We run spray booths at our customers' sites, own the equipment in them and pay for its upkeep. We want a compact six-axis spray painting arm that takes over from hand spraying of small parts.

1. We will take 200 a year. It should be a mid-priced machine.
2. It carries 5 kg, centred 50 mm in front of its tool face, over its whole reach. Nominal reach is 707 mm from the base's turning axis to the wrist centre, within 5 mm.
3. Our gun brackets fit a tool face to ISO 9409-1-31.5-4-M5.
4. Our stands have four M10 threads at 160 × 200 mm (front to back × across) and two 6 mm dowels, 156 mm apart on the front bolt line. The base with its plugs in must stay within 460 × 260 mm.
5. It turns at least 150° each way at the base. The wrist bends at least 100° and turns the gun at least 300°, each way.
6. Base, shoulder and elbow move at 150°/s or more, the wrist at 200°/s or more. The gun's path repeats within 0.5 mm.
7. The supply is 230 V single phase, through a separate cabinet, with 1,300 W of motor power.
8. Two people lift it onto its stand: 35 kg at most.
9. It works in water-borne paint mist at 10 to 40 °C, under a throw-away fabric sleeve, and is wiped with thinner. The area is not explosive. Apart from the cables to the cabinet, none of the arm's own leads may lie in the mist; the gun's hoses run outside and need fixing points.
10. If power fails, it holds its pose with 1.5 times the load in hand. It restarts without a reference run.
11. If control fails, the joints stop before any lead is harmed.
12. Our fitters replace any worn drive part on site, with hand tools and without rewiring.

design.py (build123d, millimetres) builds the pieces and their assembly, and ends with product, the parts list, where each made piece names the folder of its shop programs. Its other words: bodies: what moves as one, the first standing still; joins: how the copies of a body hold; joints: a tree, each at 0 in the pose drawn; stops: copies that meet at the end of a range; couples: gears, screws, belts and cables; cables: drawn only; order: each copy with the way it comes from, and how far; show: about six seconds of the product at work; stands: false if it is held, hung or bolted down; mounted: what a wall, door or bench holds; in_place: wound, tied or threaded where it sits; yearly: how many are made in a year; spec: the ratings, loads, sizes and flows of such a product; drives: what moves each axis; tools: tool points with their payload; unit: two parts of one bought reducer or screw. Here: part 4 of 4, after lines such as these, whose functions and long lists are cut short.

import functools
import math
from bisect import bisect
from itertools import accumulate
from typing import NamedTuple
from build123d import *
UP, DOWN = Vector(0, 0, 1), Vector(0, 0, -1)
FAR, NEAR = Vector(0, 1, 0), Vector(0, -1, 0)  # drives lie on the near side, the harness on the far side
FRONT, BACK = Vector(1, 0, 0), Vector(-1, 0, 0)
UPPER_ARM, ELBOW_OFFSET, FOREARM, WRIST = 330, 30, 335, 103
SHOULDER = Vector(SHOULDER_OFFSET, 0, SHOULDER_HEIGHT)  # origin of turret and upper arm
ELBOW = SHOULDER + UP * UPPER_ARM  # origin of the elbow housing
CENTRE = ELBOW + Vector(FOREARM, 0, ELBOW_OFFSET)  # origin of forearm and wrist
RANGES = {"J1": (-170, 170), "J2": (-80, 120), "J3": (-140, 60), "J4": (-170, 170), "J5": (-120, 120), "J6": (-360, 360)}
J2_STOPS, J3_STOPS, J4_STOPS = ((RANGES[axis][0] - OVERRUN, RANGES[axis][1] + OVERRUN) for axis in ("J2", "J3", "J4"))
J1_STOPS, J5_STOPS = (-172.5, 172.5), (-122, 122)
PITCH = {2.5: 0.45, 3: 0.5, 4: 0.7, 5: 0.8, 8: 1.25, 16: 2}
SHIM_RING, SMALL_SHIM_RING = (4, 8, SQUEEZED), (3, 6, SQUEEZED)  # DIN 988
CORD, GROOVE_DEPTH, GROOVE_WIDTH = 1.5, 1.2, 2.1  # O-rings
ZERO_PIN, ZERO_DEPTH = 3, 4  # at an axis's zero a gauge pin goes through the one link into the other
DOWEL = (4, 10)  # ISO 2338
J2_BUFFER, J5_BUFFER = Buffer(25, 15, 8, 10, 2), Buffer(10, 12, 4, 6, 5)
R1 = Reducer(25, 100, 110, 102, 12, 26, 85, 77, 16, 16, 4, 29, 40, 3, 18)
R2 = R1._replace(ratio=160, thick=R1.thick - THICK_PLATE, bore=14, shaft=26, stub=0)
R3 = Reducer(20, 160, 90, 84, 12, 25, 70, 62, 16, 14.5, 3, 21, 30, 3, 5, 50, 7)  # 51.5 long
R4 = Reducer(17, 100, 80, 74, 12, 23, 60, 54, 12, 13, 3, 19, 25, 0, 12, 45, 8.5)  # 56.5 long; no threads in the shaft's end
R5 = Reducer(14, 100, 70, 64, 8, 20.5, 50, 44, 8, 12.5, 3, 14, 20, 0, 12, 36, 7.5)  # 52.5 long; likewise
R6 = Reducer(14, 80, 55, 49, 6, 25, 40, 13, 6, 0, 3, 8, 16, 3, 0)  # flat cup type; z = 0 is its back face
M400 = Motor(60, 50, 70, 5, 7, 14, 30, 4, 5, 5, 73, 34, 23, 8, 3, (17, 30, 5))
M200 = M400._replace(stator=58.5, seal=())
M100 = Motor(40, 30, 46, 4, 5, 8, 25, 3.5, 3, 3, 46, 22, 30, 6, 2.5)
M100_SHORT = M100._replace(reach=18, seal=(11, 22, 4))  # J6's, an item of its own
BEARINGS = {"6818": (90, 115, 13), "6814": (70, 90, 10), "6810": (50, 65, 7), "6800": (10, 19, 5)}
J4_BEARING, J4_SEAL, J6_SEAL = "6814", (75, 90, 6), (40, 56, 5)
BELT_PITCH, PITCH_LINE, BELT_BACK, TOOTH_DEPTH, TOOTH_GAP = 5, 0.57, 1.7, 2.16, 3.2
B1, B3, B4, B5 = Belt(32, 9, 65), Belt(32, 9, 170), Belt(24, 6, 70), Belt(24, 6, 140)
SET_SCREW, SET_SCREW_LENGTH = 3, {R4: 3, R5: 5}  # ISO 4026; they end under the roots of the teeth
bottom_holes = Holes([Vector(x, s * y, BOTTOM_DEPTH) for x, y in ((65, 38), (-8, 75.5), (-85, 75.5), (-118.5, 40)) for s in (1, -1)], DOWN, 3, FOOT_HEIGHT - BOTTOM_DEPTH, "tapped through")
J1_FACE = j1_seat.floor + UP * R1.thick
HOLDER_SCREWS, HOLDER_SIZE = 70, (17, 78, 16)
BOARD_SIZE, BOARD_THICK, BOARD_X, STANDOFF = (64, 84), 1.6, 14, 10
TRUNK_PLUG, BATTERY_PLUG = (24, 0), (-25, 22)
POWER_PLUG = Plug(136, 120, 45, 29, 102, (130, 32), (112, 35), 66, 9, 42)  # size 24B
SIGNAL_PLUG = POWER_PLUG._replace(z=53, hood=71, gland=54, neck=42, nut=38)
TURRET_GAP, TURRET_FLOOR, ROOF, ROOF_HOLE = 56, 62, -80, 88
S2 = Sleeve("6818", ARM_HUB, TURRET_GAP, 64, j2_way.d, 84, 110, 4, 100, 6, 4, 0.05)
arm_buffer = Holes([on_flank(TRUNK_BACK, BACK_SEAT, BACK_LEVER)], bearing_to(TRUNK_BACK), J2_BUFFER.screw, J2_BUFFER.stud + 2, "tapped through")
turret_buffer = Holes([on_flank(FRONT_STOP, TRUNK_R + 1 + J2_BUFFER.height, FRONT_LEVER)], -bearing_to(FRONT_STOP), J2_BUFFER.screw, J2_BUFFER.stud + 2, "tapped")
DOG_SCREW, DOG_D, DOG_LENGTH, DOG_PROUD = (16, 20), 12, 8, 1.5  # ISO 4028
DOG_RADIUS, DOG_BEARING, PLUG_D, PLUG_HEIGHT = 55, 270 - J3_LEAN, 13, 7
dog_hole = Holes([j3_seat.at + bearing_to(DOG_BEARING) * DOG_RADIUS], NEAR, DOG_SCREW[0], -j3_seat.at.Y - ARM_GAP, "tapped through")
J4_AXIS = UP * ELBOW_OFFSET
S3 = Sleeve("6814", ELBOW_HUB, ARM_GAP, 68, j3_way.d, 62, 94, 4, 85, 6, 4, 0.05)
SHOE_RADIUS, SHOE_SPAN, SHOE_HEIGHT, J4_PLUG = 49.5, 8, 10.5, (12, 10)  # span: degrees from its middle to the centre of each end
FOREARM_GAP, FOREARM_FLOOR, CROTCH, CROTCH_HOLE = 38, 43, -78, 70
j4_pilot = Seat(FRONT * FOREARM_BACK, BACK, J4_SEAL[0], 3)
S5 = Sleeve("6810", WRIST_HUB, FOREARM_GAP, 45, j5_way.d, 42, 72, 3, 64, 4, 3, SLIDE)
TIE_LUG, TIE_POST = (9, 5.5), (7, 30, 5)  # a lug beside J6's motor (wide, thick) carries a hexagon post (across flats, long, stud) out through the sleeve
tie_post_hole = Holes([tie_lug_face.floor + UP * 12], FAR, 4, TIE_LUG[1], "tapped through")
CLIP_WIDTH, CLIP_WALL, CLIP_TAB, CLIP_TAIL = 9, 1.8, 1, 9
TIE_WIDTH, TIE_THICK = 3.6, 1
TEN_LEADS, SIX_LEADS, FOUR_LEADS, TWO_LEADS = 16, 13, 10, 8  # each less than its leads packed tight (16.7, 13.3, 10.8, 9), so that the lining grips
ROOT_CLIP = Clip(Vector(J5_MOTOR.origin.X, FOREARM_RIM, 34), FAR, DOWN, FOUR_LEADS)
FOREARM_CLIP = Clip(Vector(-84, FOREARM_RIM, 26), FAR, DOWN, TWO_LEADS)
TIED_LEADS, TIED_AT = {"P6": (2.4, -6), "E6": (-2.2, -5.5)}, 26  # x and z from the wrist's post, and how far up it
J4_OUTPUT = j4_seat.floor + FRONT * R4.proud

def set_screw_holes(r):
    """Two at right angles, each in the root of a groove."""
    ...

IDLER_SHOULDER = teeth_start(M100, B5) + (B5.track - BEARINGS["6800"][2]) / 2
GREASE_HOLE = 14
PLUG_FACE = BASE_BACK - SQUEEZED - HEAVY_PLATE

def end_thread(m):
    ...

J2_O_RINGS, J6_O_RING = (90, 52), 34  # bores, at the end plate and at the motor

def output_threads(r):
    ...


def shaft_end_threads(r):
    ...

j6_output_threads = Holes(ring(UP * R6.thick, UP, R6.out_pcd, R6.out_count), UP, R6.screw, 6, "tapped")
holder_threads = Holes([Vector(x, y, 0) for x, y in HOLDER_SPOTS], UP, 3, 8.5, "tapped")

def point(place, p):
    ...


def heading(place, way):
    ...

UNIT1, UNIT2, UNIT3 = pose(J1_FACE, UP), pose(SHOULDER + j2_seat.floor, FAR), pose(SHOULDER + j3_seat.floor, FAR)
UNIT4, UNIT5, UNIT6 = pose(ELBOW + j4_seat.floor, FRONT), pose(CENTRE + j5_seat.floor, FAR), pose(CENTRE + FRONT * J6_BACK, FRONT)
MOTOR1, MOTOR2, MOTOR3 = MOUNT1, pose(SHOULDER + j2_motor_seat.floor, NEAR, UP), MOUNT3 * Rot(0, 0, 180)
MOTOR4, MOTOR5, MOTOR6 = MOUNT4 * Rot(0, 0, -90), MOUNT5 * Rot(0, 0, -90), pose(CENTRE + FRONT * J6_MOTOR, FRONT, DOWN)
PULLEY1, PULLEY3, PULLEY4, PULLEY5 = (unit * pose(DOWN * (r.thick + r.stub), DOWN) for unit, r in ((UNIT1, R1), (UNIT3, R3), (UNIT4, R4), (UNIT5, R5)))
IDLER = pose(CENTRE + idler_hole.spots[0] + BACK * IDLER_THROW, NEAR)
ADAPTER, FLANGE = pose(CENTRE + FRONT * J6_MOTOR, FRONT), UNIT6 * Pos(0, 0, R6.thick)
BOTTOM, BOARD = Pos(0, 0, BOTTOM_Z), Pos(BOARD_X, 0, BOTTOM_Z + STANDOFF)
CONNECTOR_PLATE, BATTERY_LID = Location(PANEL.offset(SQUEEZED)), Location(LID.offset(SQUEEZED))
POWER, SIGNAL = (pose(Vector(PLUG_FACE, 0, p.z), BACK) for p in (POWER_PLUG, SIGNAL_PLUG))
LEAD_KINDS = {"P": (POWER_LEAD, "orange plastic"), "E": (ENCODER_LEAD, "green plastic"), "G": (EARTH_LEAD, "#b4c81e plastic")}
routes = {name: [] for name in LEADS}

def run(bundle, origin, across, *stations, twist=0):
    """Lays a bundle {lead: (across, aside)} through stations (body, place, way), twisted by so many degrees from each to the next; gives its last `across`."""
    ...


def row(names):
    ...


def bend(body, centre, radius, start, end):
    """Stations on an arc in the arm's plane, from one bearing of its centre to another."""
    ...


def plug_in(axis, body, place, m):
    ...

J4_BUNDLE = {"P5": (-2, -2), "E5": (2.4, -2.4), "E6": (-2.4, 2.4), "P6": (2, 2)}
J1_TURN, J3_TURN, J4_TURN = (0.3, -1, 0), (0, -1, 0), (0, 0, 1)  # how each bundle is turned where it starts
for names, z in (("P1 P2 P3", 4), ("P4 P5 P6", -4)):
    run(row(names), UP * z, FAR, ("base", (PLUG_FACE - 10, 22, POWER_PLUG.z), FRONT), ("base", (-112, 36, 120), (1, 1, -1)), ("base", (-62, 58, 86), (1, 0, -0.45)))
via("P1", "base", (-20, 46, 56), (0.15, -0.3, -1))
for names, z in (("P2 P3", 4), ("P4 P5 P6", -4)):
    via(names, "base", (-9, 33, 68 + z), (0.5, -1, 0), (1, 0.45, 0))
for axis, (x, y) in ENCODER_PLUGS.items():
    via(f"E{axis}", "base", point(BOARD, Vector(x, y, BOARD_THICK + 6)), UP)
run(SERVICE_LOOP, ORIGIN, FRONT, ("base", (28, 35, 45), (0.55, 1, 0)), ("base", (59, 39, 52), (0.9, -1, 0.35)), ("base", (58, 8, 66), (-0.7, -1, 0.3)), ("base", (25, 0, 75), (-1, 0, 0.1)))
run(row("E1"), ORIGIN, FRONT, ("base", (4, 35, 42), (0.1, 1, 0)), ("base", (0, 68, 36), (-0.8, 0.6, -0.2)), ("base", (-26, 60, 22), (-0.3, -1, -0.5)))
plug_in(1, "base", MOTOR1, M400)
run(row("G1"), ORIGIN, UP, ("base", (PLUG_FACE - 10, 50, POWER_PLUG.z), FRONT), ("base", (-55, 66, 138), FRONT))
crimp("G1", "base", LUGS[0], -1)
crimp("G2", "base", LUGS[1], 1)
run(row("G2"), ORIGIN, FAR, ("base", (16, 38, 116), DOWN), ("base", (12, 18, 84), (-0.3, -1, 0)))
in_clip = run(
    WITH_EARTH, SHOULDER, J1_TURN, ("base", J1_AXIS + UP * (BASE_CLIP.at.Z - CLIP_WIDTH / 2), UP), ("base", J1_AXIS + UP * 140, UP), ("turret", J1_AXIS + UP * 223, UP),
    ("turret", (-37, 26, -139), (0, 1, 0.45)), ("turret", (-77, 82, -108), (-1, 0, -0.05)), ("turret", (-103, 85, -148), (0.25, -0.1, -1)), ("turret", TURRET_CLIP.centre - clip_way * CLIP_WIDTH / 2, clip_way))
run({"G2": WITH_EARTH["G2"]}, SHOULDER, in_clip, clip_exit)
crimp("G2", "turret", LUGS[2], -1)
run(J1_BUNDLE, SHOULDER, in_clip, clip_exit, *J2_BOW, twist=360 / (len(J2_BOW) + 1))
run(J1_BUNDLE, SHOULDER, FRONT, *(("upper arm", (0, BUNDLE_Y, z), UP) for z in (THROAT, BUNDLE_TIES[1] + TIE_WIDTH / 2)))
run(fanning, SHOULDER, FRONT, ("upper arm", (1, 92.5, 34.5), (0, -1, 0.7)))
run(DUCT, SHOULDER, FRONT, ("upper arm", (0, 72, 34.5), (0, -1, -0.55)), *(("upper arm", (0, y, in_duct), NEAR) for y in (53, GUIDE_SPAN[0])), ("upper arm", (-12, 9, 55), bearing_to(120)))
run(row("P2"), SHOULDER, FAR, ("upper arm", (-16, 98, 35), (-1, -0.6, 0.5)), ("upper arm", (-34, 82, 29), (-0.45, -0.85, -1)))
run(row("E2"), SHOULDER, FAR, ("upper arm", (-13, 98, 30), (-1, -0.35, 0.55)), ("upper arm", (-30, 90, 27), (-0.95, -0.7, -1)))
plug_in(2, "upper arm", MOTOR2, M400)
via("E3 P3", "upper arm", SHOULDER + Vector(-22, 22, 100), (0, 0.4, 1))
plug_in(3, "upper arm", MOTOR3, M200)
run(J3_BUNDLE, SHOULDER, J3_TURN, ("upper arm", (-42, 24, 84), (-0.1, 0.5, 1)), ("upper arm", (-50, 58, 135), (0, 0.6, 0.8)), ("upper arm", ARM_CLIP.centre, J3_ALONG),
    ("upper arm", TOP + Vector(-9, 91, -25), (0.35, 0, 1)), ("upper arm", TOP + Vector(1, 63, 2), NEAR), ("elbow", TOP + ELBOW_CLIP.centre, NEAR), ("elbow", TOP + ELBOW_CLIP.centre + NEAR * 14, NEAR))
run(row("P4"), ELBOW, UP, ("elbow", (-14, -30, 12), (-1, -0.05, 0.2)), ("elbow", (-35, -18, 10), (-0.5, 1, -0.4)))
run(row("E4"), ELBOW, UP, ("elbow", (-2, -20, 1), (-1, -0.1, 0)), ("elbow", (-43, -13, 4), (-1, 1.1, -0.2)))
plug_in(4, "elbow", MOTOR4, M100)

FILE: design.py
run(J4_BUNDLE, ELBOW, J4_TURN, ("elbow", (-17, -34, 18), (-1, 0, 0.35)), ("elbow", (-47, -7, 28), (0, 1, 0.1)), ("elbow", (-17, 18, 30), (1, -0.2, 0)), ("elbow", J4_AXIS + FRONT * 30, FRONT),
    *(("forearm", CENTRE - ELBOW + Vector(at), way) for at, way in ((j4_pilot.floor + BACK * 8, FRONT), ((-183, 38, 13), (0.65, 0.75, 0.15)), (ROOT_CLIP.centre, FRONT))))
run(row("P5"), CENTRE, UP, ("forearm", (-117, 58, 22), (1, -0.75, -0.1)), ("forearm", (-99, 38, 19), (0.7, -1, -0.35)), ("forearm", (-97, 15, 7), (-0.75, -1, -0.95)))
run(row("E5"), CENTRE, UP, ("forearm", (-117, 62, 18), (1, -0.7, -0.25)), ("forearm", (-98, 34, 7), (-0.35, -1, -0.75)))
plug_in(5, "forearm", MOTOR5, M100)
# along the forearm, and once round J5 in a coil that opens and closes as the wrist bends; it ends at the tie on the wrist's post
run({"E6": (-2.5, 0), "P6": (2, 0)}, CENTRE, UP, ("forearm", FOREARM_CLIP.centre, FRONT))
for name, y, middle in (("P6", 74, 4), ("E6", 69, 0)):
    tied = tie_post_hole.spots[0] + Vector(TIED_LEADS[name][0], TIED_AT, TIED_LEADS[name][1])
    dive = y - tied.Y - TIE_WIDTH / 2
    run(row(name), CENTRE, FAR, *bend("forearm", (middle, y, -2), 37, 110, 20), *bend("wrist", (tied.X + 19, y, tied.Z - dive), 19, -20, -180),
        ("wrist", tied + FAR * TIE_WIDTH / 2 + DOWN * dive + (FAR + UP).normalized() * dive, UP + NEAR), ("wrist", tied + FAR * TIE_WIDTH / 2, NEAR), ("wrist", tied + NEAR * TIE_WIDTH / 2, NEAR))
run(row("E6"), CENTRE, UP, ("wrist", (-9, 39, 3), (-1, -0.6, -0.45)))
plug_in(6, "wrist", MOTOR6, M100)


def cable(d, finish, points):
    return {"d": d, "finish": finish, "through": [[body, [round(c, 2) for c in at], [round(c, 3) for c in way]] for body, at, way in points]}


def in_base(*points):
    return [("base", Vector(at), Vector(way).normalized()) for at, way in points]


def cabinet_cable(place, p):
    """The first length of the cable to the cabinet, from the insert out through the gland."""
    return cable(p.gland * 0.4 - 1, "black rubber", in_base(*((point(place, UP * z), BACK) for z in (p.housing + 12, p.housing + p.hood + p.neck + p.nut + 25))))


# ================================================================ product
def copies(name, count, first=1):
    return [f"{name}-{k}" for k in range(first, first + count)]


def one(*names):
    return [n + "-1" for n in names]


def made(name, material, finish, **more):
    return {name: {"folder": name.lower().replace(" ", "_"), "material": material, "finish": finish, **more}}


def bought(name, what, finish, material, grams, *threads):
    listed = [{"male": False, "d": h.d, "pitch": PITCH[h.d], "from": list(p), "to": list(p - h.way * h.depth)} for h in threads for p in h.spots]
    return {name: {"bought": what, "finish": finish, "material": material, "grams": grams, **({"threads": listed} if listed else {})}}


def servo(name, m, grams, brake):
    shaft = f"keyed shaft {m.shaft} x {m.reach}" + (" with oil seal" if m.seal else "")
    what = f"AC servo motor 230 V {name.split()[0]} W 3000 rpm (6000 at most), {shaft}, 24 V {brake} N m brake and 23-bit absolute encoder"
    return {**bought(f"{name} stator", what, "black paint", "steel", round(0.5 * grams)), **bought(f"{name} brake", what, "dark grey paint", "steel", round(0.25 * grams)),
            **bought(f"{name} encoder", what, "black plastic", "PBT-GF30", round(0.07 * grams)), **bought(f"{name} rotor", what, "steel", "steel", round(0.18 * grams), end_thread(m)),
            **(bought(f"{name} oil seal", what, "black rubber", NBR, round(0.002 * grams)) if m.seal else {})}


def reducer(axis, r, grams):
    kind = "flat cup type with two dowel holes" if r is R6 else "high-torque hollow shaft type with non-contact input seals" if r.stub else "high-torque hat type"
    what = f"strain wave reducer, size {r.size}, {r.ratio}:1, {kind} and crossed roller bearing, {r.d} x {round(r.stub + r.thick + r.proud + r.hub, 1):g} long"
    outer, inner = ("circular spline", "flexspline") if r is R6 else ("flexspline", "circular spline")
    return {**bought(f"J{axis} {outer}", what, "blackened steel", "steel", round(0.45 * grams)),
            **bought(f"J{axis} {inner}", what, "steel", "steel", round(0.38 * grams), j6_output_threads._replace(depth=8) if r is R6 else output_threads(r)),
            **bought(f"J{axis} wave generator", what, "steel", "steel", round(0.17 * grams), *([shaft_end_threads(r)] if r.stub and r.shaft_screw else []))}


def bearing(name, size, grams):
    what = f"deep groove ball bearing {size}-2RS, " + " x ".join(map(str, BEARINGS[size]))
    return {**bought(f"{name} outer", what, "steel", "bearing steel 100Cr6", grams / 2), **bought(f"{name} inner", what, "steel", "bearing steel 100Cr6", grams / 2)}


def connector(name, what, grams):
    parts = {"housing": ("#b4bfc4 paint", "aluminium A380", 0.2), "insert": ("light grey plastic", "PC", 0.2), "hood": ("#b4bfc4 paint", "aluminium A380", 0.37), "lever": ("stainless steel", "stainless steel 304", 0.05),
             "neck": ("nickel", "brass", 0.07), "gland": ("#33363f plastic", "PA6", 0.06)}
    return {k: v for part, (finish, material, share) in parts.items() for k, v in bought(f"{name} {part}", what, finish, material, round(share * grams)).items()}


def buffer(name, b, grams):
    stud = {"male": True, "d": b.screw, "pitch": PITCH[b.screw], "from": [0, 0, 0], "to": [0, 0, -b.stud]}
    return {name: {"bought": f"polyurethane buffer {b.d} x {b.height}, 95 Shore A, on a steel foot with M{b.screw} stud", "finish": "black rubber", "material": "TPU", "grams": grams, "threads": [stud]}}


ORANGE, BLACK = "#f26a14 paint", "#0c0c0e paint"
# The foundry solution-treats and ages the castings (T6) before they are milled.
CAST, BAR, SHEET, STEEL_SHEET, STAINLESS, NBR = "aluminium A356", "aluminium 6061-T6", "aluminium 5052-H32", "mild steel S235", "stainless steel 303", "rubber NBR"
ABS, ACETAL, SPONGE, NYLON, TOUGH = "ABS", "acetal (POM)", "foam", "PA12", "alloy steel 42CrMo4"
STANDARD = {
    "ISO4762 M2.5x8": ["J6 adapter screw"], **{f"ISO4026 M{SET_SCREW}x{SET_SCREW_LENGTH[r]}": [f"J{k} pulley screw"] for k, r in ((4, R4), (5, R5))}, "ISO4762 M3x6": ["Board screw"],
    "ISO4762 M3x10": ["Wrist cap screw", "J1 pulley screw", "J5 sleeve screw", "J6 generator screw"],
    "ISO4762 M3x14": ["J3 pulley screw", "J5 output screw", "J6 output screw"], "ISO4762 M3x16": ["J3 output screw", "J4 output screw"],
    "ISO4762 M3x30": ["J3 ring screw", "J4 ring screw", "J5 ring screw"], "ISO4762 M3x35": ["J6 ring screw"],
    "ISO4762 M4x6": ["Elbow clip screw"], "ISO4762 M4x8": ["Clip screw", "Guide screw"], "ISO10511 M4": ["Base clip nut"],
    "ISO4762 M4x10": ["J3 sleeve screw", "J6 motor screw", "Connector screw", "Small motor screw", "Bracket screw", "Base clip screw", "Earth screw"],
    "ISO4762 M4x12": ["J4 plate screw", "J5 plate screw"], "ISO7380 M4x12": ["J2 sleeve screw"], "ISO10642 M4x16": ["Stop block screw"],
    "ISO2338 {}x{}".format(*DOWEL): ["J6 dowel"], f"ORING {M400.pilot}x{CORD}": ["J2 flange O ring"],
    "ISO4762 M4x16": ["Elbow cap screw", "J2 output screw"], "ISO4762 M4x20": ["J1 output screw"], "ISO4762 M4x35": ["J1 ring screw", "J2 ring screw"], "ISO7380 M4x35": ["Idler screw"],
    "ISO4762 M5x12": ["Large motor screw"], "ISO4762 M5x14": ["J2 generator screw"], "ISO4762 M5x16": ["J1 plate screw", "J3 plate screw", "J2 motor screw", "Forearm screw"],
    "ISO7380 M4x10": ["Lid screw"], "ISO7380 M4x16": ["Connector plate screw"], "ISO10642 M3x10": ["Bottom screw", "Holder screw", "Small cap screw"], "ISO10642 M5x16": ["Large cap screw"],
    "ISO7089 M4": ["J4 plate washer", "J5 plate washer", "Idler washer", "Earth washer"], "ISO7089 M5": ["J1 plate washer", "J3 plate washer"], f"STANDOFF M3x{STANDOFF}": ["Board standoff"],
    f"ORING {J2_O_RINGS[0]}x{CORD}": ["J2 end O ring"], f"ORING {J2_O_RINGS[1]}x{CORD}": ["J2 motor O ring"], f"ORING {J6_O_RING}x{CORD}": ["J6 O ring"]}
PIECES = [
    made("Base", CAST, BLACK), *(made(n, CAST, ORANGE) for n in ("Turret", "Upper arm", "Elbow housing", "Elbow cap", "Forearm", "Wrist body")),
    *(made(n, ABS, BLACK) for n in ("Shoulder cover", "Far shoulder cover", "Arm cover", "Far arm cover", "Forearm cover", "Far forearm cover")),
    *(made(n, SPONGE, "black rubber") for n in ("Shoulder gasket", "Arm gasket", "Forearm gasket", "Connector gasket", "Lid gasket", "Bottom gasket")),

    *(made(n, SHEET, BLACK) for n in ("Connector plate", "Battery lid")), made("Bottom plate", SHEET, "aluminium"), made("J2 end plate", SHEET, "aluminium"), made("Clip bracket", SHEET, "aluminium"),
    *(made(n, STEEL_SHEET, "zinc steel") for n in ("J1 motor plate", "J3 motor plate", "Wrist motor plate")),
    *(made(n, BAR, ORANGE) for n in ("Wrist cap", "J6 adapter")),
    *(made(n, BAR, "aluminium") for n in ("J2 sleeve", "J3 sleeve", "J4 shaft", "Large motor pulley", "Small motor pulley", "Large pulley cap", "Small pulley cap", "J1 pulley", "J3 pulley", "J4 pulley", "J5 pulley")),
    *(made(n, STAINLESS, "stainless steel") for n in ("J5 sleeve", "Wrist nose", "Tool flange", "Idler stud")),
    *(made(n, ACETAL, "white plastic") for n in ("J1 cable tube", "J4 cable tube")), made("Encoder board", "FR4", "green plastic"),
    made("J2 cable guide", NYLON, "white plastic"), *(made(n, TOUGH, "blackened steel") for n in ("Stop pin", "Stop block", "J4 stop shoe")),
    servo("400 W", M400, 1500, 1.3), servo("200 W", M200, 1100, 1.3), servo("100 W", M100, 600, 0.32), servo("100 W short", M100_SHORT, 600, 0.32),
    reducer(1, R1, 2100), reducer(2, R2, 1310), reducer(3, R3, 1380), reducer(4, R4, 1000), reducer(5, R5, 710), reducer(6, R6, 350),
    bearing("J2 bearing", S2.bearing, 280), bearing("J3 bearing", S3.bearing, 135), bearing("J4 bearing", J4_BEARING, 135), bearing("J5 bearing", S5.bearing, 52), bearing("Idler", "6800", 6),
    bought("J4 seal", "radial shaft seal {} x {} x {}".format(*J4_SEAL), "black rubber", NBR, 16),
    bought("J6 seal", "radial shaft seal with dust lip, {} x {} x {}".format(*J6_SEAL), "black rubber", NBR, 8),
    *(bought(f"J{k} belt", f"toothed belt HTD {2 * b.centres + b.teeth * BELT_PITCH}-5M-{b.width}", "black rubber", "rubber CR", round(b.centres * b.width / 90 + 4)) for k, b in ((1, B1), (3, B3), (4, B4), (5, B5))),
    connector("Power", "heavy duty rectangular connector, size 24B, 46 poles and earth, 16 A, 500 V", 600), connector("Signal", "heavy duty rectangular connector, size 24B, 24 poles, shielded", 520),
    *(bought(f"{name} plug", f"blanking plug with sealing ribs, for a hole of {d}", "#f26a14 plastic", "TPE", grams) for name, d, grams in (("Turret", ROOF_HOLE, 24), ("Forearm", CROTCH_HOLE, 15))),
    bought("Zero plug", f"push-in sealing plug for a hole of {ZERO_PIN}", "black rubber", NBR, 0.1),
    bought("J4 buffer", "polyurethane plug {} x {}, 95 Shore A".format(*J4_PLUG), "yellow plastic", "TPU", 1.4),
    {"Cover screw": {"bought": "ISO4762 M3x20", "finish": "zinc steel"}},
    bought("Cell holder", "holder for one AA cell, with lead and plug", "black plastic", "ABS", 9, holder_threads), bought("Backup cell", "primary cell ER14505, 3.6 V", "blue plastic", "steel", 18),
    buffer("J2 buffer", J2_BUFFER, 22), buffer("J5 buffer", J5_BUFFER, 3), bought("J3 buffer", f"polyurethane plug {PLUG_D} x {PLUG_HEIGHT}, 95 Shore A", "yellow plastic", "TPU", 1),
    {"J3 stop screw": {"bought": "set screw with dog point ISO 4028 M{}x{}".format(*DOG_SCREW), "finish": "blackened steel", "material": "alloy steel 42CrMo4", "grams": 22,
                       "threads": [{"male": True, "d": dog_hole.d, "pitch": PITCH[dog_hole.d], "from": [0, 0, 0], "to": [0, 0, DOG_LENGTH - DOG_SCREW[1]]}]},
     "Tie post": {"bought": f"hexagon spacer M{tie_post_hole.d} x {TIE_POST[1]}, male and female", "finish": "nickel", "material": "brass C360", "grams": 10,
                  "threads": [{"male": True, "d": tie_post_hole.d, "pitch": PITCH[tie_post_hole.d], "from": [0, 0, 0], "to": [0, 0, -TIE_POST[2]]}]}},
    *({name: {"bought": f"cable tie {TIE_WIDTH} wide", "finish": "black plastic", "material": "PA6", "grams": 0.5, "flexible": True}} for name in ("Band tie", "Wrist tie")),
    bought("J2 grease plug", f"sealing plug for a hole of {GREASE_HOLE}", "black rubber", NBR, 2),
    *(bought(f"{size} clip", f"P clip DIN 3016, rubber lined, {d} x {CLIP_WIDTH}", "zinc steel", "steel", round(d / 3)) for size, d in (("Large", TEN_LEADS), ("Middle", SIX_LEADS), ("Root", FOUR_LEADS), ("Small", TWO_LEADS))),
    *(bought(f"{name} shim ring", "shim ring DIN 988, " + " x ".join(map(str, size)), "steel", "steel", grams)
      for name, size, grams in (("Connector", SHIM_RING, 0.3), ("Lid", SHIM_RING, 0.3), ("Bottom", SMALL_SHIM_RING, 0.17))),
    bought("Earth lug", "crimp ring terminal M4, 1.5 mm2", "nickel", "copper", 1),
    {name: {"bought": what} for what, names in STANDARD.items() for name in names}]


def motor_case(motor, k):
    return [f"{motor} {part}-{k}" for part in ("stator", "brake", "encoder", "oil seal") if any(f"{motor} {part}" in pieces for pieces in PIECES)]


def unit(axis):
    return one(*(f"J{axis} {part}" for part in ("flexspline", "circular spline", "wave generator")))


def rings(name):
    return one(f"{name} outer", f"{name} inner")


def put(names, way=None, travel=None):
    return {"put": [names] if isinstance(names, str) else names, **({"from": list(way), "travel": travel} if way else {})}


def screwed(name, count, way, first=1, travel=40):
    return put(copies(name, count, first), way, travel)


def group(name, way, travel, *steps):
    return [{"group": name, "steps": list(steps)}, put("@" + name, way, travel)]


def belted_motor(axis, motor, k, size, copy, plate, shaft, way):
    """Servo, plate, pulley, belt and cap are built on the bench and go in as one; the belt's free end slips onto the reducer's pulley, which has no flange."""
    return group(f"J{axis} motor", way, 170, put([*motor_case(motor, k), f"{motor} rotor-{k}"]), put(plate, shaft, 40), screwed(f"{size} motor screw", 4, -shaft, 4 * copy - 3, 140),
                 put(f"{size} motor pulley-{copy}", shaft, 40), put(f"J{axis} belt-1", shaft, 20), put(f"{size} pulley cap-{copy}", shaft, 20), put(f"{size} cap screw-{copy}", shaft, 30))


def belted_unit(axis, back, way, travel):
    r, _, pulley = BELTED[f"J{axis}"]
    name = f"J{axis} pulley screw"
    screws = [screwed(name, 4, back)] if r.shaft_screw else [put(f"{name}-{k}", heading(pulley, hole.way), 20) for k, hole in enumerate(set_screw_holes(r), 1)]
    return group(f"J{axis} reducer", way, travel, put(unit(axis)), put(f"J{axis} pulley-1", back, 30), *screws)


def tensioned(axis, way):
    """The plate is drawn back in its slots before the screws are tightened."""
    return [screwed(f"J{axis} plate washer", 4, way), screwed(f"J{axis} plate screw", 4, way)]


def plug_unit(name, first):
    return [put(one(f"{name} housing", f"{name} insert", f"{name} hood", f"{name} neck", f"{name} gland") + copies(f"{name} lever", 2), BACK, 60), screwed("Connector screw", 4, BACK, first, 10)]


def covers(name, first, count):
    steps = []
    for k, (way, cover_name) in enumerate(((NEAR, f"{name} cover"), (FAR, f"Far {name.lower()} cover"))):
        steps += [put(f"{name} gasket-{k + 1}", way, 50), put(cover_name + "-1", way, 50), screwed("Cover screw", count, way, first + k * count)]
    return steps


def hinge(name, on, moves, at, axis, span=None):
    return {"name": name, "type": "hinge", "on": on, "moves": moves, "at": list(at), "axis": [round(c, 6) for c in axis], **({"range": span} if span else {})}


# axis: link that carries it, link that it moves, a point on it, direction; rated and peak N m, degrees a second
AXES = {"J1": ("base", "turret", J1_FACE, UP, 83, 204, 180), "J2": ("turret", "upper arm", SHOULDER, FAR, 132, 229, 180), "J3": ("upper arm", "elbow", ELBOW, FAR, 64, 120, 180),
        "J4": ("elbow", "forearm", ELBOW + J4_OUTPUT, FRONT, 21, 60, 225), "J5": ("forearm", "wrist", CENTRE, FAR, 14, 36, 225), "J6": ("wrist", "flange", FLANGE.position, FRONT, 7.7, 16, 360)}
# axis: motor, copy, rotor, link that carries it, place, pulley size and copy
MOTORS = {"J1": ("400 W", 1, "400 W rotor-1", "base", MOTOR1, "Large", 1), "J2": ("400 W", 2, "400 W rotor-2", "upper arm", MOTOR2, None, 0), "J3": ("200 W", 1, "200 W rotor-1", "upper arm", MOTOR3, "Large", 2),
          "J4": ("100 W", 1, "100 W rotor-1", "elbow", MOTOR4, "Small", 1), "J5": ("100 W", 2, "100 W rotor-2", "forearm", MOTOR5, "Small", 2), "J6": ("100 W short", 1, "100 W short rotor-1", "wrist", MOTOR6, None, 0)}
BELTED = {"J1": (R1, UNIT1, PULLEY1), "J3": (R3, UNIT3, PULLEY3), "J4": (R4, UNIT4, PULLEY4), "J5": (R5, UNIT5, PULLEY5)}
STOPS = [("J1", J1_STOPS, [one("Stop pin", "Stop block")] * 2), ("J2", J2_STOPS, [["J2 buffer-2", "Turret-1"], one("Upper arm", "J2 buffer")]),
         ("J3", J3_STOPS, [["J3 stop screw-1", name] for name in copies("J3 buffer", 2)]), ("J4", J4_STOPS, [one("J4 stop shoe", "Elbow housing")] * 2),
         ("J5", J5_STOPS, [["Wrist nose-1", name] for name in copies("J5 buffer", 2)])]
PAYLOAD = 5
SPRAY_PATH = [((-35, 37, -74, 49, 49, -37), 1), ((0, 12, -36, 0, 24, 0), 0.8), ((35, 37, -74, -49, 49, 37), 0.8), ((35, 38, 10, 43, -57, -27), 1),
              ((0, 27, 29, 0, -57, 0), 0.8), ((-35, 38, 10, -43, -57, 27), 0.8), ((0, 0, 0, 0, 0, 0), 1)]

product = {
    "name": "Six-axis spray painting arm",
    "yearly": 200,
    "pieces": {name: piece for pieces in PIECES for name, piece in pieces.items()},
    "bodies": {
        "base": ["Base-1"],
        "turret": [*one("Turret", "Shoulder cover", "Far shoulder cover", "Turret plug", "Clip screw", "J1 circular spline", "J1 cable tube", "J2 flexspline", "J2 end O ring", "J2 end plate", "J2 bearing inner", "J2 sleeve",
                        "J2 grease plug", "Stop pin", "J2 buffer", "Zero plug"),
                   *copies("Shoulder gasket", 2), *copies("Cover screw", 12), "Large clip-2", "Earth lug-3", "Earth washer-2", "Earth screw-2",
                   *copies("J1 output screw", R1.out_count), *copies("J2 ring screw", R2.count), *copies("J2 sleeve screw", S2.count)],
        "upper arm": [*one("Upper arm", "Arm cover", "Far arm cover", "J2 circular spline", "J2 motor O ring", "J2 flange O ring", "J2 bearing outer", "J3 flexspline", "J3 motor plate", "J3 belt", "J3 bearing inner", "J3 sleeve",
                           "J2 cable guide", "Guide screw", "J3 stop screw"), "J2 buffer-2", "Zero plug-2", *copies("Band tie", 2),
                      *motor_case("400 W", 2), *motor_case("200 W", 1), *copies("Arm gasket", 2), *copies("Cover screw", 12, 13), "Middle clip-1", "Clip screw-2", *copies("J2 output screw", R2.out_count), *copies("J2 motor screw", 4),
                      *copies("Large motor screw", 4, 5), *copies("J3 ring screw", R3.count), *copies("J3 plate washer", 4), *copies("J3 plate screw", 4), *copies("J3 sleeve screw", S3.count)],
        "elbow": [*one("Elbow housing", "Elbow cap", "J3 circular spline", "J3 bearing outer", "J4 flexspline", "Wrist motor plate", "J4 belt", "J4 bearing outer", "J4 seal", "Elbow clip screw"),
                  "Middle clip-2", *motor_case("100 W", 1), *copies("Elbow cap screw", 4), *copies("J3 buffer", 2),
                  *copies("J3 output screw", R3.out_count), *copies("Small motor screw", 4), *copies("J4 ring screw", R4.count), *copies("J4 plate washer", 4), *copies("J4 plate screw", 4)],
        "forearm": [*one("Forearm", "Forearm cover", "Far forearm cover", "Forearm plug", "J4 circular spline", "J4 cable tube", "J4 shaft", "J4 bearing inner", "J5 flexspline", "J5 belt", "Idler stud", "Idler inner", "Idler washer",
                         "Idler screw", "J5 bearing inner", "J5 sleeve", "Small clip", "Root clip", "J4 stop shoe"), "Zero plug-3", *copies("J4 buffer", 2),
                    *copies("Clip screw", 2, 3), *copies("J5 buffer", 2), "Wrist motor plate-2", *motor_case("100 W", 2), *copies("Forearm gasket", 2), *copies("Cover screw", 16, 25),
                    *copies("J4 output screw", R4.out_count), *copies("Forearm screw", 6), *copies("Small motor screw", 4, 5), *copies("J5 ring screw", R5.count), *copies("J5 plate washer", 4), *copies("J5 plate screw", 4), *copies("J5 sleeve screw", S5.count)],
        "wrist": [*one("Wrist body", "Wrist cap", "J5 circular spline", "J5 bearing outer", "J6 adapter", "J6 circular spline", "J6 seal", "Wrist nose", "Tie post", "Wrist tie"), "Zero plug-4", *copies("J6 O ring", 2),
                  *motor_case("100 W short", 1), *copies("Wrist cap screw", 4),
                  *copies("J5 output screw", R5.out_count), *copies("J6 adapter screw", 6), *copies("J6 motor screw", 2), *copies("J6 ring screw", R6.count)],
        "flange": [*one("Tool flange", "J6 flexspline"), *copies("J6 output screw", R6.out_count), *copies("J6 dowel", 2)],
        **{f"{axis} rotor": [rotor, *([f"{size} {part}-{k}" for part in ("motor pulley", "pulley cap", "cap screw")] if size else one(f"{axis} wave generator", f"{axis} generator screw"))]
           for axis, (_, _, rotor, _, _, size, k) in MOTORS.items()},
        **{f"{axis} input": [*one(f"{axis} wave generator", f"{axis} pulley"), *copies(f"{axis} pulley screw", 4 if r.shaft_screw else 2)] for axis, (r, *_) in BELTED.items()},
        "idler": ["Idler outer-1"]},
    # Each bearing's ring that turns against the load is fast, and the other slides. J4's is pressed on its aluminium shaft (k5), and tightens as it warms.
    # Those of J2, J3 and J5 are bonded with slow, high-strength retaining compound, which cures with reducer and sleeve screwed on, so that the ring sets in line with them.
    # Gaskets stick to one face. Elbow cap, wrist cap, J6 adapter, nose, tool flange and the two large plugs are laid in liquid sealant
    # The reducers' screws are class 12.9. Every screw is locked: with anaerobic locker, which also seals the threads that go through, or with a nylon patch in the ABS covers (0.12 N m)
    "joins": [*([f"{name} bearing outer-1", link, "glue"] for name, link in (("J2", "Upper arm-1"), ("J3", "Elbow housing-1"), ("J5", "Wrist body-1"))), ["J4 bearing inner-1", "J4 shaft-1", "press"],
              ["Stop pin-1", "Turret-1", "glue"], *([name, "Elbow housing-1", "glue"] for name in copies("J3 buffer", 2)), *([name, "Forearm-1", "glue"] for name in copies("J4 buffer", 2)),
              *([name, link, "press"] for name, link in zip(copies("Zero plug", 4), one("Turret", "Upper arm", "Forearm", "Wrist nose"))), ["J6 seal-1", "Wrist nose-1", "press"],
              *([name, "J2 cable guide-1", "tie"] for name in copies("Band tie", 2)), ["Wrist tie-1", "Tie post-1", "tie"], ["J2 grease plug-1", "J2 end plate-1", "snap"],
              ["Idler inner-1", "Idler stud-1", "press"], ["J4 seal-1", "Elbow housing-1", "press"], ["Turret plug-1", "Turret-1", "snap"], ["Forearm plug-1", "Forearm-1", "snap"], ["Backup cell-1", "Cell holder-1", "snap"],
              *([name, "Bottom plate-1", "press"] for name in copies("Board standoff", 4))],
    # The ranges are the controller's limits. J1 to J5 have stops 2 to 3 degrees behind them; no lead passes J6.
    "stops": [{"joint": axis, "at": at, "between": pair} for axis, angles, pairs in STOPS for at, pair in zip(angles, pairs)],
    "joints": [*(hinge(axis, *AXES[axis][:4], list(RANGES[axis])) for axis in AXES),
               *(hinge(f"{axis} rotor", link, f"{axis} rotor", place.position, AXES[axis][3]) for axis, (_, _, _, link, place, _, _) in MOTORS.items()),
               *(hinge(f"{axis} input", AXES[axis][0], f"{axis} input", place.position, AXES[axis][3]) for axis, (_, place, _) in BELTED.items()),
               hinge("idler", "forearm", "idler", point(IDLER, UP * IDLER_SHOULDER), FAR)],
    "couples": [*({"follows": f"{axis} input", "drive": axis, "ratio": r.ratio + 1, "between": one(f"{axis} wave generator", f"{axis} circular spline"), "unit": True} for axis, (r, *_) in BELTED.items()),
                {"follows": "J2 rotor", "drive": "J2", "ratio": R2.ratio, "between": one("J2 wave generator", "J2 flexspline"), "unit": True},
                {"follows": "J6 rotor", "drive": "J6", "ratio": -R6.ratio, "between": one("J6 wave generator", "J6 flexspline"), "unit": True},
                *({"follows": f"{axis} rotor", "drive": f"{axis} input", "between": [f"{MOTORS[axis][5]} motor pulley-{MOTORS[axis][6]}", f"{axis} pulley-1"], "belt": f"{axis} belt-1"} for axis in BELTED),
                # The idler runs on the belt's back, and so turns the other way; the belt itself is not crossed
                {"follows": "idler", "drive": "J5 input", "between": one("Idler outer", "J5 pulley"), "belt": "J5 belt-1", "crossed": True}],
    # Rated torque is the motor's times the ratio at 65 % efficiency, but no more than the reducer's permitted average (J3, J5, J6); peak is the reducer's repeated peak (J4: the motor's).
    # Stretched level with its load the arm asks about 103 N m of J2, whose brake holds twice that.
    "drives": [{"joint": axis, "by": [f"{motor} stator-{k}", rotor], "rated": AXES[axis][4], "peak": AXES[axis][5], "speed": AXES[axis][6], "brake": True} for axis, (motor, k, rotor, *_) in MOTORS.items()],
    "tools": [{"on": "Tool flange-1", "at": list(CENTRE + FRONT * (WRIST + 50)), "payload_kg": PAYLOAD}],
    # It sprays water-borne paint, under a throw-away fabric sleeve. It has no purge, and is not for explosive atmospheres.
    # Rails, all from the cabinet, which holds the mains breaker, the six drives, the fused 24 V and 5 V supplies, the brake relays and the two-channel stop circuit that cuts drives and brakes:
    #   230 V three-phase from drive k, through the power connector (16 A a pole) and lead Pk (4 x 0.75 mm2), to motor k: 2.8 A rated and 9 A peak at 400 W, 1.6 and 5.5 A at 200 W, 1.1 and 3.7 A at 100 W
    #   24 V from brake relay k, through the power connector and lead Pk (2 x 0.25 mm2), to brake k: 0.35 A
    #   5 V from the cabinet's encoder supply and the data pair from drive k, through the signal connector, the trunk, the encoder board and lead Ek, to encoder k: 0.1 A
    #   3.6 V from the backup cell, through its lead, the encoder board and lead Ek, to encoder k: 30 microamps while the cabinet is off; a diode and 100 ohms guard the cell
    #   Earth from the power connector through G1 to the base's stud, and through G2 to the turret's (1.5 mm2); each other link is earthed by the lead of the motor that is screwed to it
    "cables": [*(cable(*LEAD_KINDS[name[0]], points) for name, points in routes.items()),
               cable(9, "grey rubber", in_base((point(BOARD, Vector(*TRUNK_PLUG, BOARD_THICK + 9)), UP), ((42, -25, 82), (-0.15, -0.8, 0.55)), ((2, -62, 88), (-1, -0.15, -0.4)), ((-60, -58, 55), BACK), ((-108, -42, 55), (-0.8, 0.6, 0)), ((PLUG_FACE - 10, -28, SIGNAL_PLUG.z), BACK))),
               cabinet_cable(POWER, POWER_PLUG), cabinet_cable(SIGNAL, SIGNAL_PLUG),
               cable(2.5, "red rubber", in_base((point(BOARD, Vector(*BATTERY_PLUG, BOARD_THICK + 6)), UP), ((-24, 58, 42), (-0.6, 0.7, -0.2)), ((-85, 68, 24), BACK), ((-108, 68, 60), UP), ((-105, 66, 125), (-0.3, -0.2, 1)), (point(BATTERY_LID, Vector(0, 33, 3 - HOLDER_SIZE[2])), UP)))],
    # The harness is threaded through the guide, sleeves and tubes before the clips go on, which no step can say
    "order": [
        put("Base-1"), *belted_unit(1, DOWN, UP, 80), screwed("J1 ring screw", R1.count, UP), *belted_motor(1, "400 W", 1, "Large", 1, "J1 motor plate-1", UP, DOWN), *tensioned(1, DOWN),
        put("Lid gasket-1", UP, 20), screwed("Lid shim ring", 2, UP),
        *group("battery", UP, 30, put("Battery lid-1"), put("Cell holder-1", DOWN, 20), screwed("Holder screw", 2, UP), put("Backup cell-1", DOWN, 20)), screwed("Lid screw", 2, UP),
        put("Stop block-1", UP, 30), screwed("Stop block screw", 2, UP), put("J1 cable tube-1", UP, 100),
        *group("turret", UP, 80, put("Turret-1"), put("Stop pin-1", DOWN, 70), put("J2 buffer-1", turret_buffer.way, 30)), screwed("J1 output screw", R1.out_count, UP, travel=120), put("Turret plug-1", UP, 30),
        *group("upper arm", UP, 160, put("Upper arm-1"), put(rings("J2 bearing"), FAR, 40), put("J2 buffer-2", arm_buffer.way, 30)),
        *group("J2 reducer", NEAR, 60, put(unit(2)), put("J2 motor O ring-1", FAR, 10), put("J2 end O ring-1", NEAR, 10)), screwed("J2 output screw", R2.out_count, FAR, travel=140),
        put("J2 end plate-1", NEAR, 30), screwed("J2 ring screw", R2.count, NEAR), put("J2 sleeve-1", FAR, 40), screwed("J2 sleeve screw", S2.count, FAR),
        put("J2 flange O ring-1", FAR, 140), put([*motor_case("400 W", 2), "400 W rotor-2"], FAR, 160), screwed("J2 motor screw", 4, FAR, travel=140), put("J2 generator screw-1", NEAR, 40), put("J2 grease plug-1", NEAR, 20),
        put("J2 cable guide-1", FAR, 140), put("Guide screw-1", FAR, 140),
        *group("elbow", UP, 170, put("Elbow housing-1"), put(rings("J3 bearing"), FAR, 40), screwed("J3 buffer", 2, NEAR)),
        *belted_unit(3, NEAR, NEAR, 60), screwed("J3 ring screw", R3.count, NEAR), screwed("J3 output screw", R3.out_count, FAR, travel=140), put("J3 sleeve-1", FAR, 50), screwed("J3 sleeve screw", S3.count, FAR), put("J3 stop screw-1", NEAR, 40),
        *belted_motor(3, "200 W", 1, "Large", 2, "J3 motor plate-1", NEAR, NEAR), *tensioned(3, NEAR),
        *belted_unit(4, BACK, BACK, 170), screwed("J4 ring screw", R4.count, BACK, travel=160), put("J4 cable tube-1", FRONT, 80),
        *group("J4 shaft", FRONT, 40, put("J4 shaft-1"), put(rings("J4 bearing"), BACK, 30)), screwed("J4 output screw", R4.out_count, FRONT), put("J4 seal-1", FRONT, 30),
        *belted_motor(4, "100 W", 1, "Small", 1, "Wrist motor plate-1", FRONT, BACK), *tensioned(4, BACK),
        *group("forearm", FRONT, 30, put("Forearm-1"), screwed("J4 buffer", 2, BACK), put("J4 stop shoe-1", BACK, 30)),
        screwed("Forearm screw", 6, FRONT, travel=180), put("Forearm plug-1", FRONT, 30), screwed("J5 buffer", 2, FRONT),
        *group("wrist", FRONT, 130, put("Wrist body-1"), put(rings("J5 bearing"), FAR, 30), put("Wrist cap-1", BACK, 20), screwed("Wrist cap screw", 4, BACK)),
        *belted_unit(5, NEAR, NEAR, 50), screwed("J5 ring screw", R5.count, NEAR), screwed("J5 output screw", R5.out_count, FAR, travel=110), put("J5 sleeve-1", FAR, 40), screwed("J5 sleeve screw", S5.count, FAR),
        *belted_motor(5, "100 W", 2, "Small", 2, "Wrist motor plate-2", NEAR, NEAR), *tensioned(5, NEAR),
        *group("idler", NEAR, 40, put("Idler stud-1"), put(rings("Idler"), NEAR, 20)), put("Idler washer-1", NEAR, 20), put("Idler screw-1", NEAR, 50),
        *group("J6 motor", FRONT, 130, put([*motor_case("100 W short", 1), "100 W short rotor-1"]), put("J6 O ring-2", FRONT, 30), put("J6 adapter-1", FRONT, 30), screwed("J6 motor screw", 2, BACK, travel=110)), screwed("J6 adapter screw", 6, FRONT),
        *group("J6 reducer", FRONT, 40, put(unit(6)), put("J6 O ring-1", BACK, 10)), put("J6 generator screw-1", FRONT, 30), put("Wrist nose-1", FRONT, 40), screwed("J6 ring screw", R6.count, FRONT),
        screwed("J6 dowel", 2, FRONT), put("Tool flange-1", FRONT, 20), screwed("J6 output screw", R6.out_count, FRONT), put("J6 seal-1", FRONT, 20),
        put("Tie post-1", FAR, 40), {"put": [*copies("Band tie", 2), "Wrist tie-1"], "in_place": "tied"},
        put(["Large clip-2", "Middle clip-1", "Small clip-1", "Root clip-1"], FAR, 40), screwed("Clip screw", 4, FAR), put("Middle clip-2", BACK, 120), put("Elbow clip screw-1", BACK, 120),
        *group("base clip", DOWN, 160, put("Clip bracket-1"), put("Large clip-1", FAR, 30), put("Base clip screw-1", FAR, 30), put("Base clip nut-1", NEAR, 20)), put("Bracket screw-1", DOWN, 160),
        *(put(name, DOWN, 160) for name in ("Earth lug-1", "Earth lug-2", "Earth washer-1", "Earth screw-1")), *(put(name, FAR, 40) for name in ("Earth lug-3", "Earth washer-2", "Earth screw-2")),
        put("Connector gasket-1", BACK, 20), screwed("Connector shim ring", 6, BACK), put("Connector plate-1", BACK, 20), screwed("Connector plate screw", 6, BACK), *plug_unit("Power", 1), *plug_unit("Signal", 5),
        put("Bottom gasket-1", DOWN, 20), screwed("Bottom shim ring", len(bottom_holes.spots), DOWN),
        *group("bottom", DOWN, 40, put("Bottom plate-1"), screwed("Board standoff", 4, DOWN), put("Encoder board-1", UP, 20), screwed("Board screw", 4, UP)), screwed("Bottom screw", len(bottom_holes.spots), DOWN),
        screwed("Zero plug", 3, NEAR), put("Zero plug-4", FAR, 20), put("Elbow cap-1", BACK, 30), screwed("Elbow cap screw", 4, BACK), *covers("Shoulder", 1, 6), *covers("Arm", 13, 6), *covers("Forearm", 25, 8)],
    "show": [{"move": dict(zip(AXES, angles)), "seconds": seconds} for angles, seconds in SPRAY_PATH],
    "stands": False,
    "mounted": ["Base-1"],
    "spec": {"grams": 32000, "volts": 230, "watts": 1300, "mates": [["Tool flange-1", "PCD 31.5"]], "loads": [{"on": "Tool flange-1", "newtons": round(PAYLOAD * 9.81), "way": [0, 0, -1]}]}}
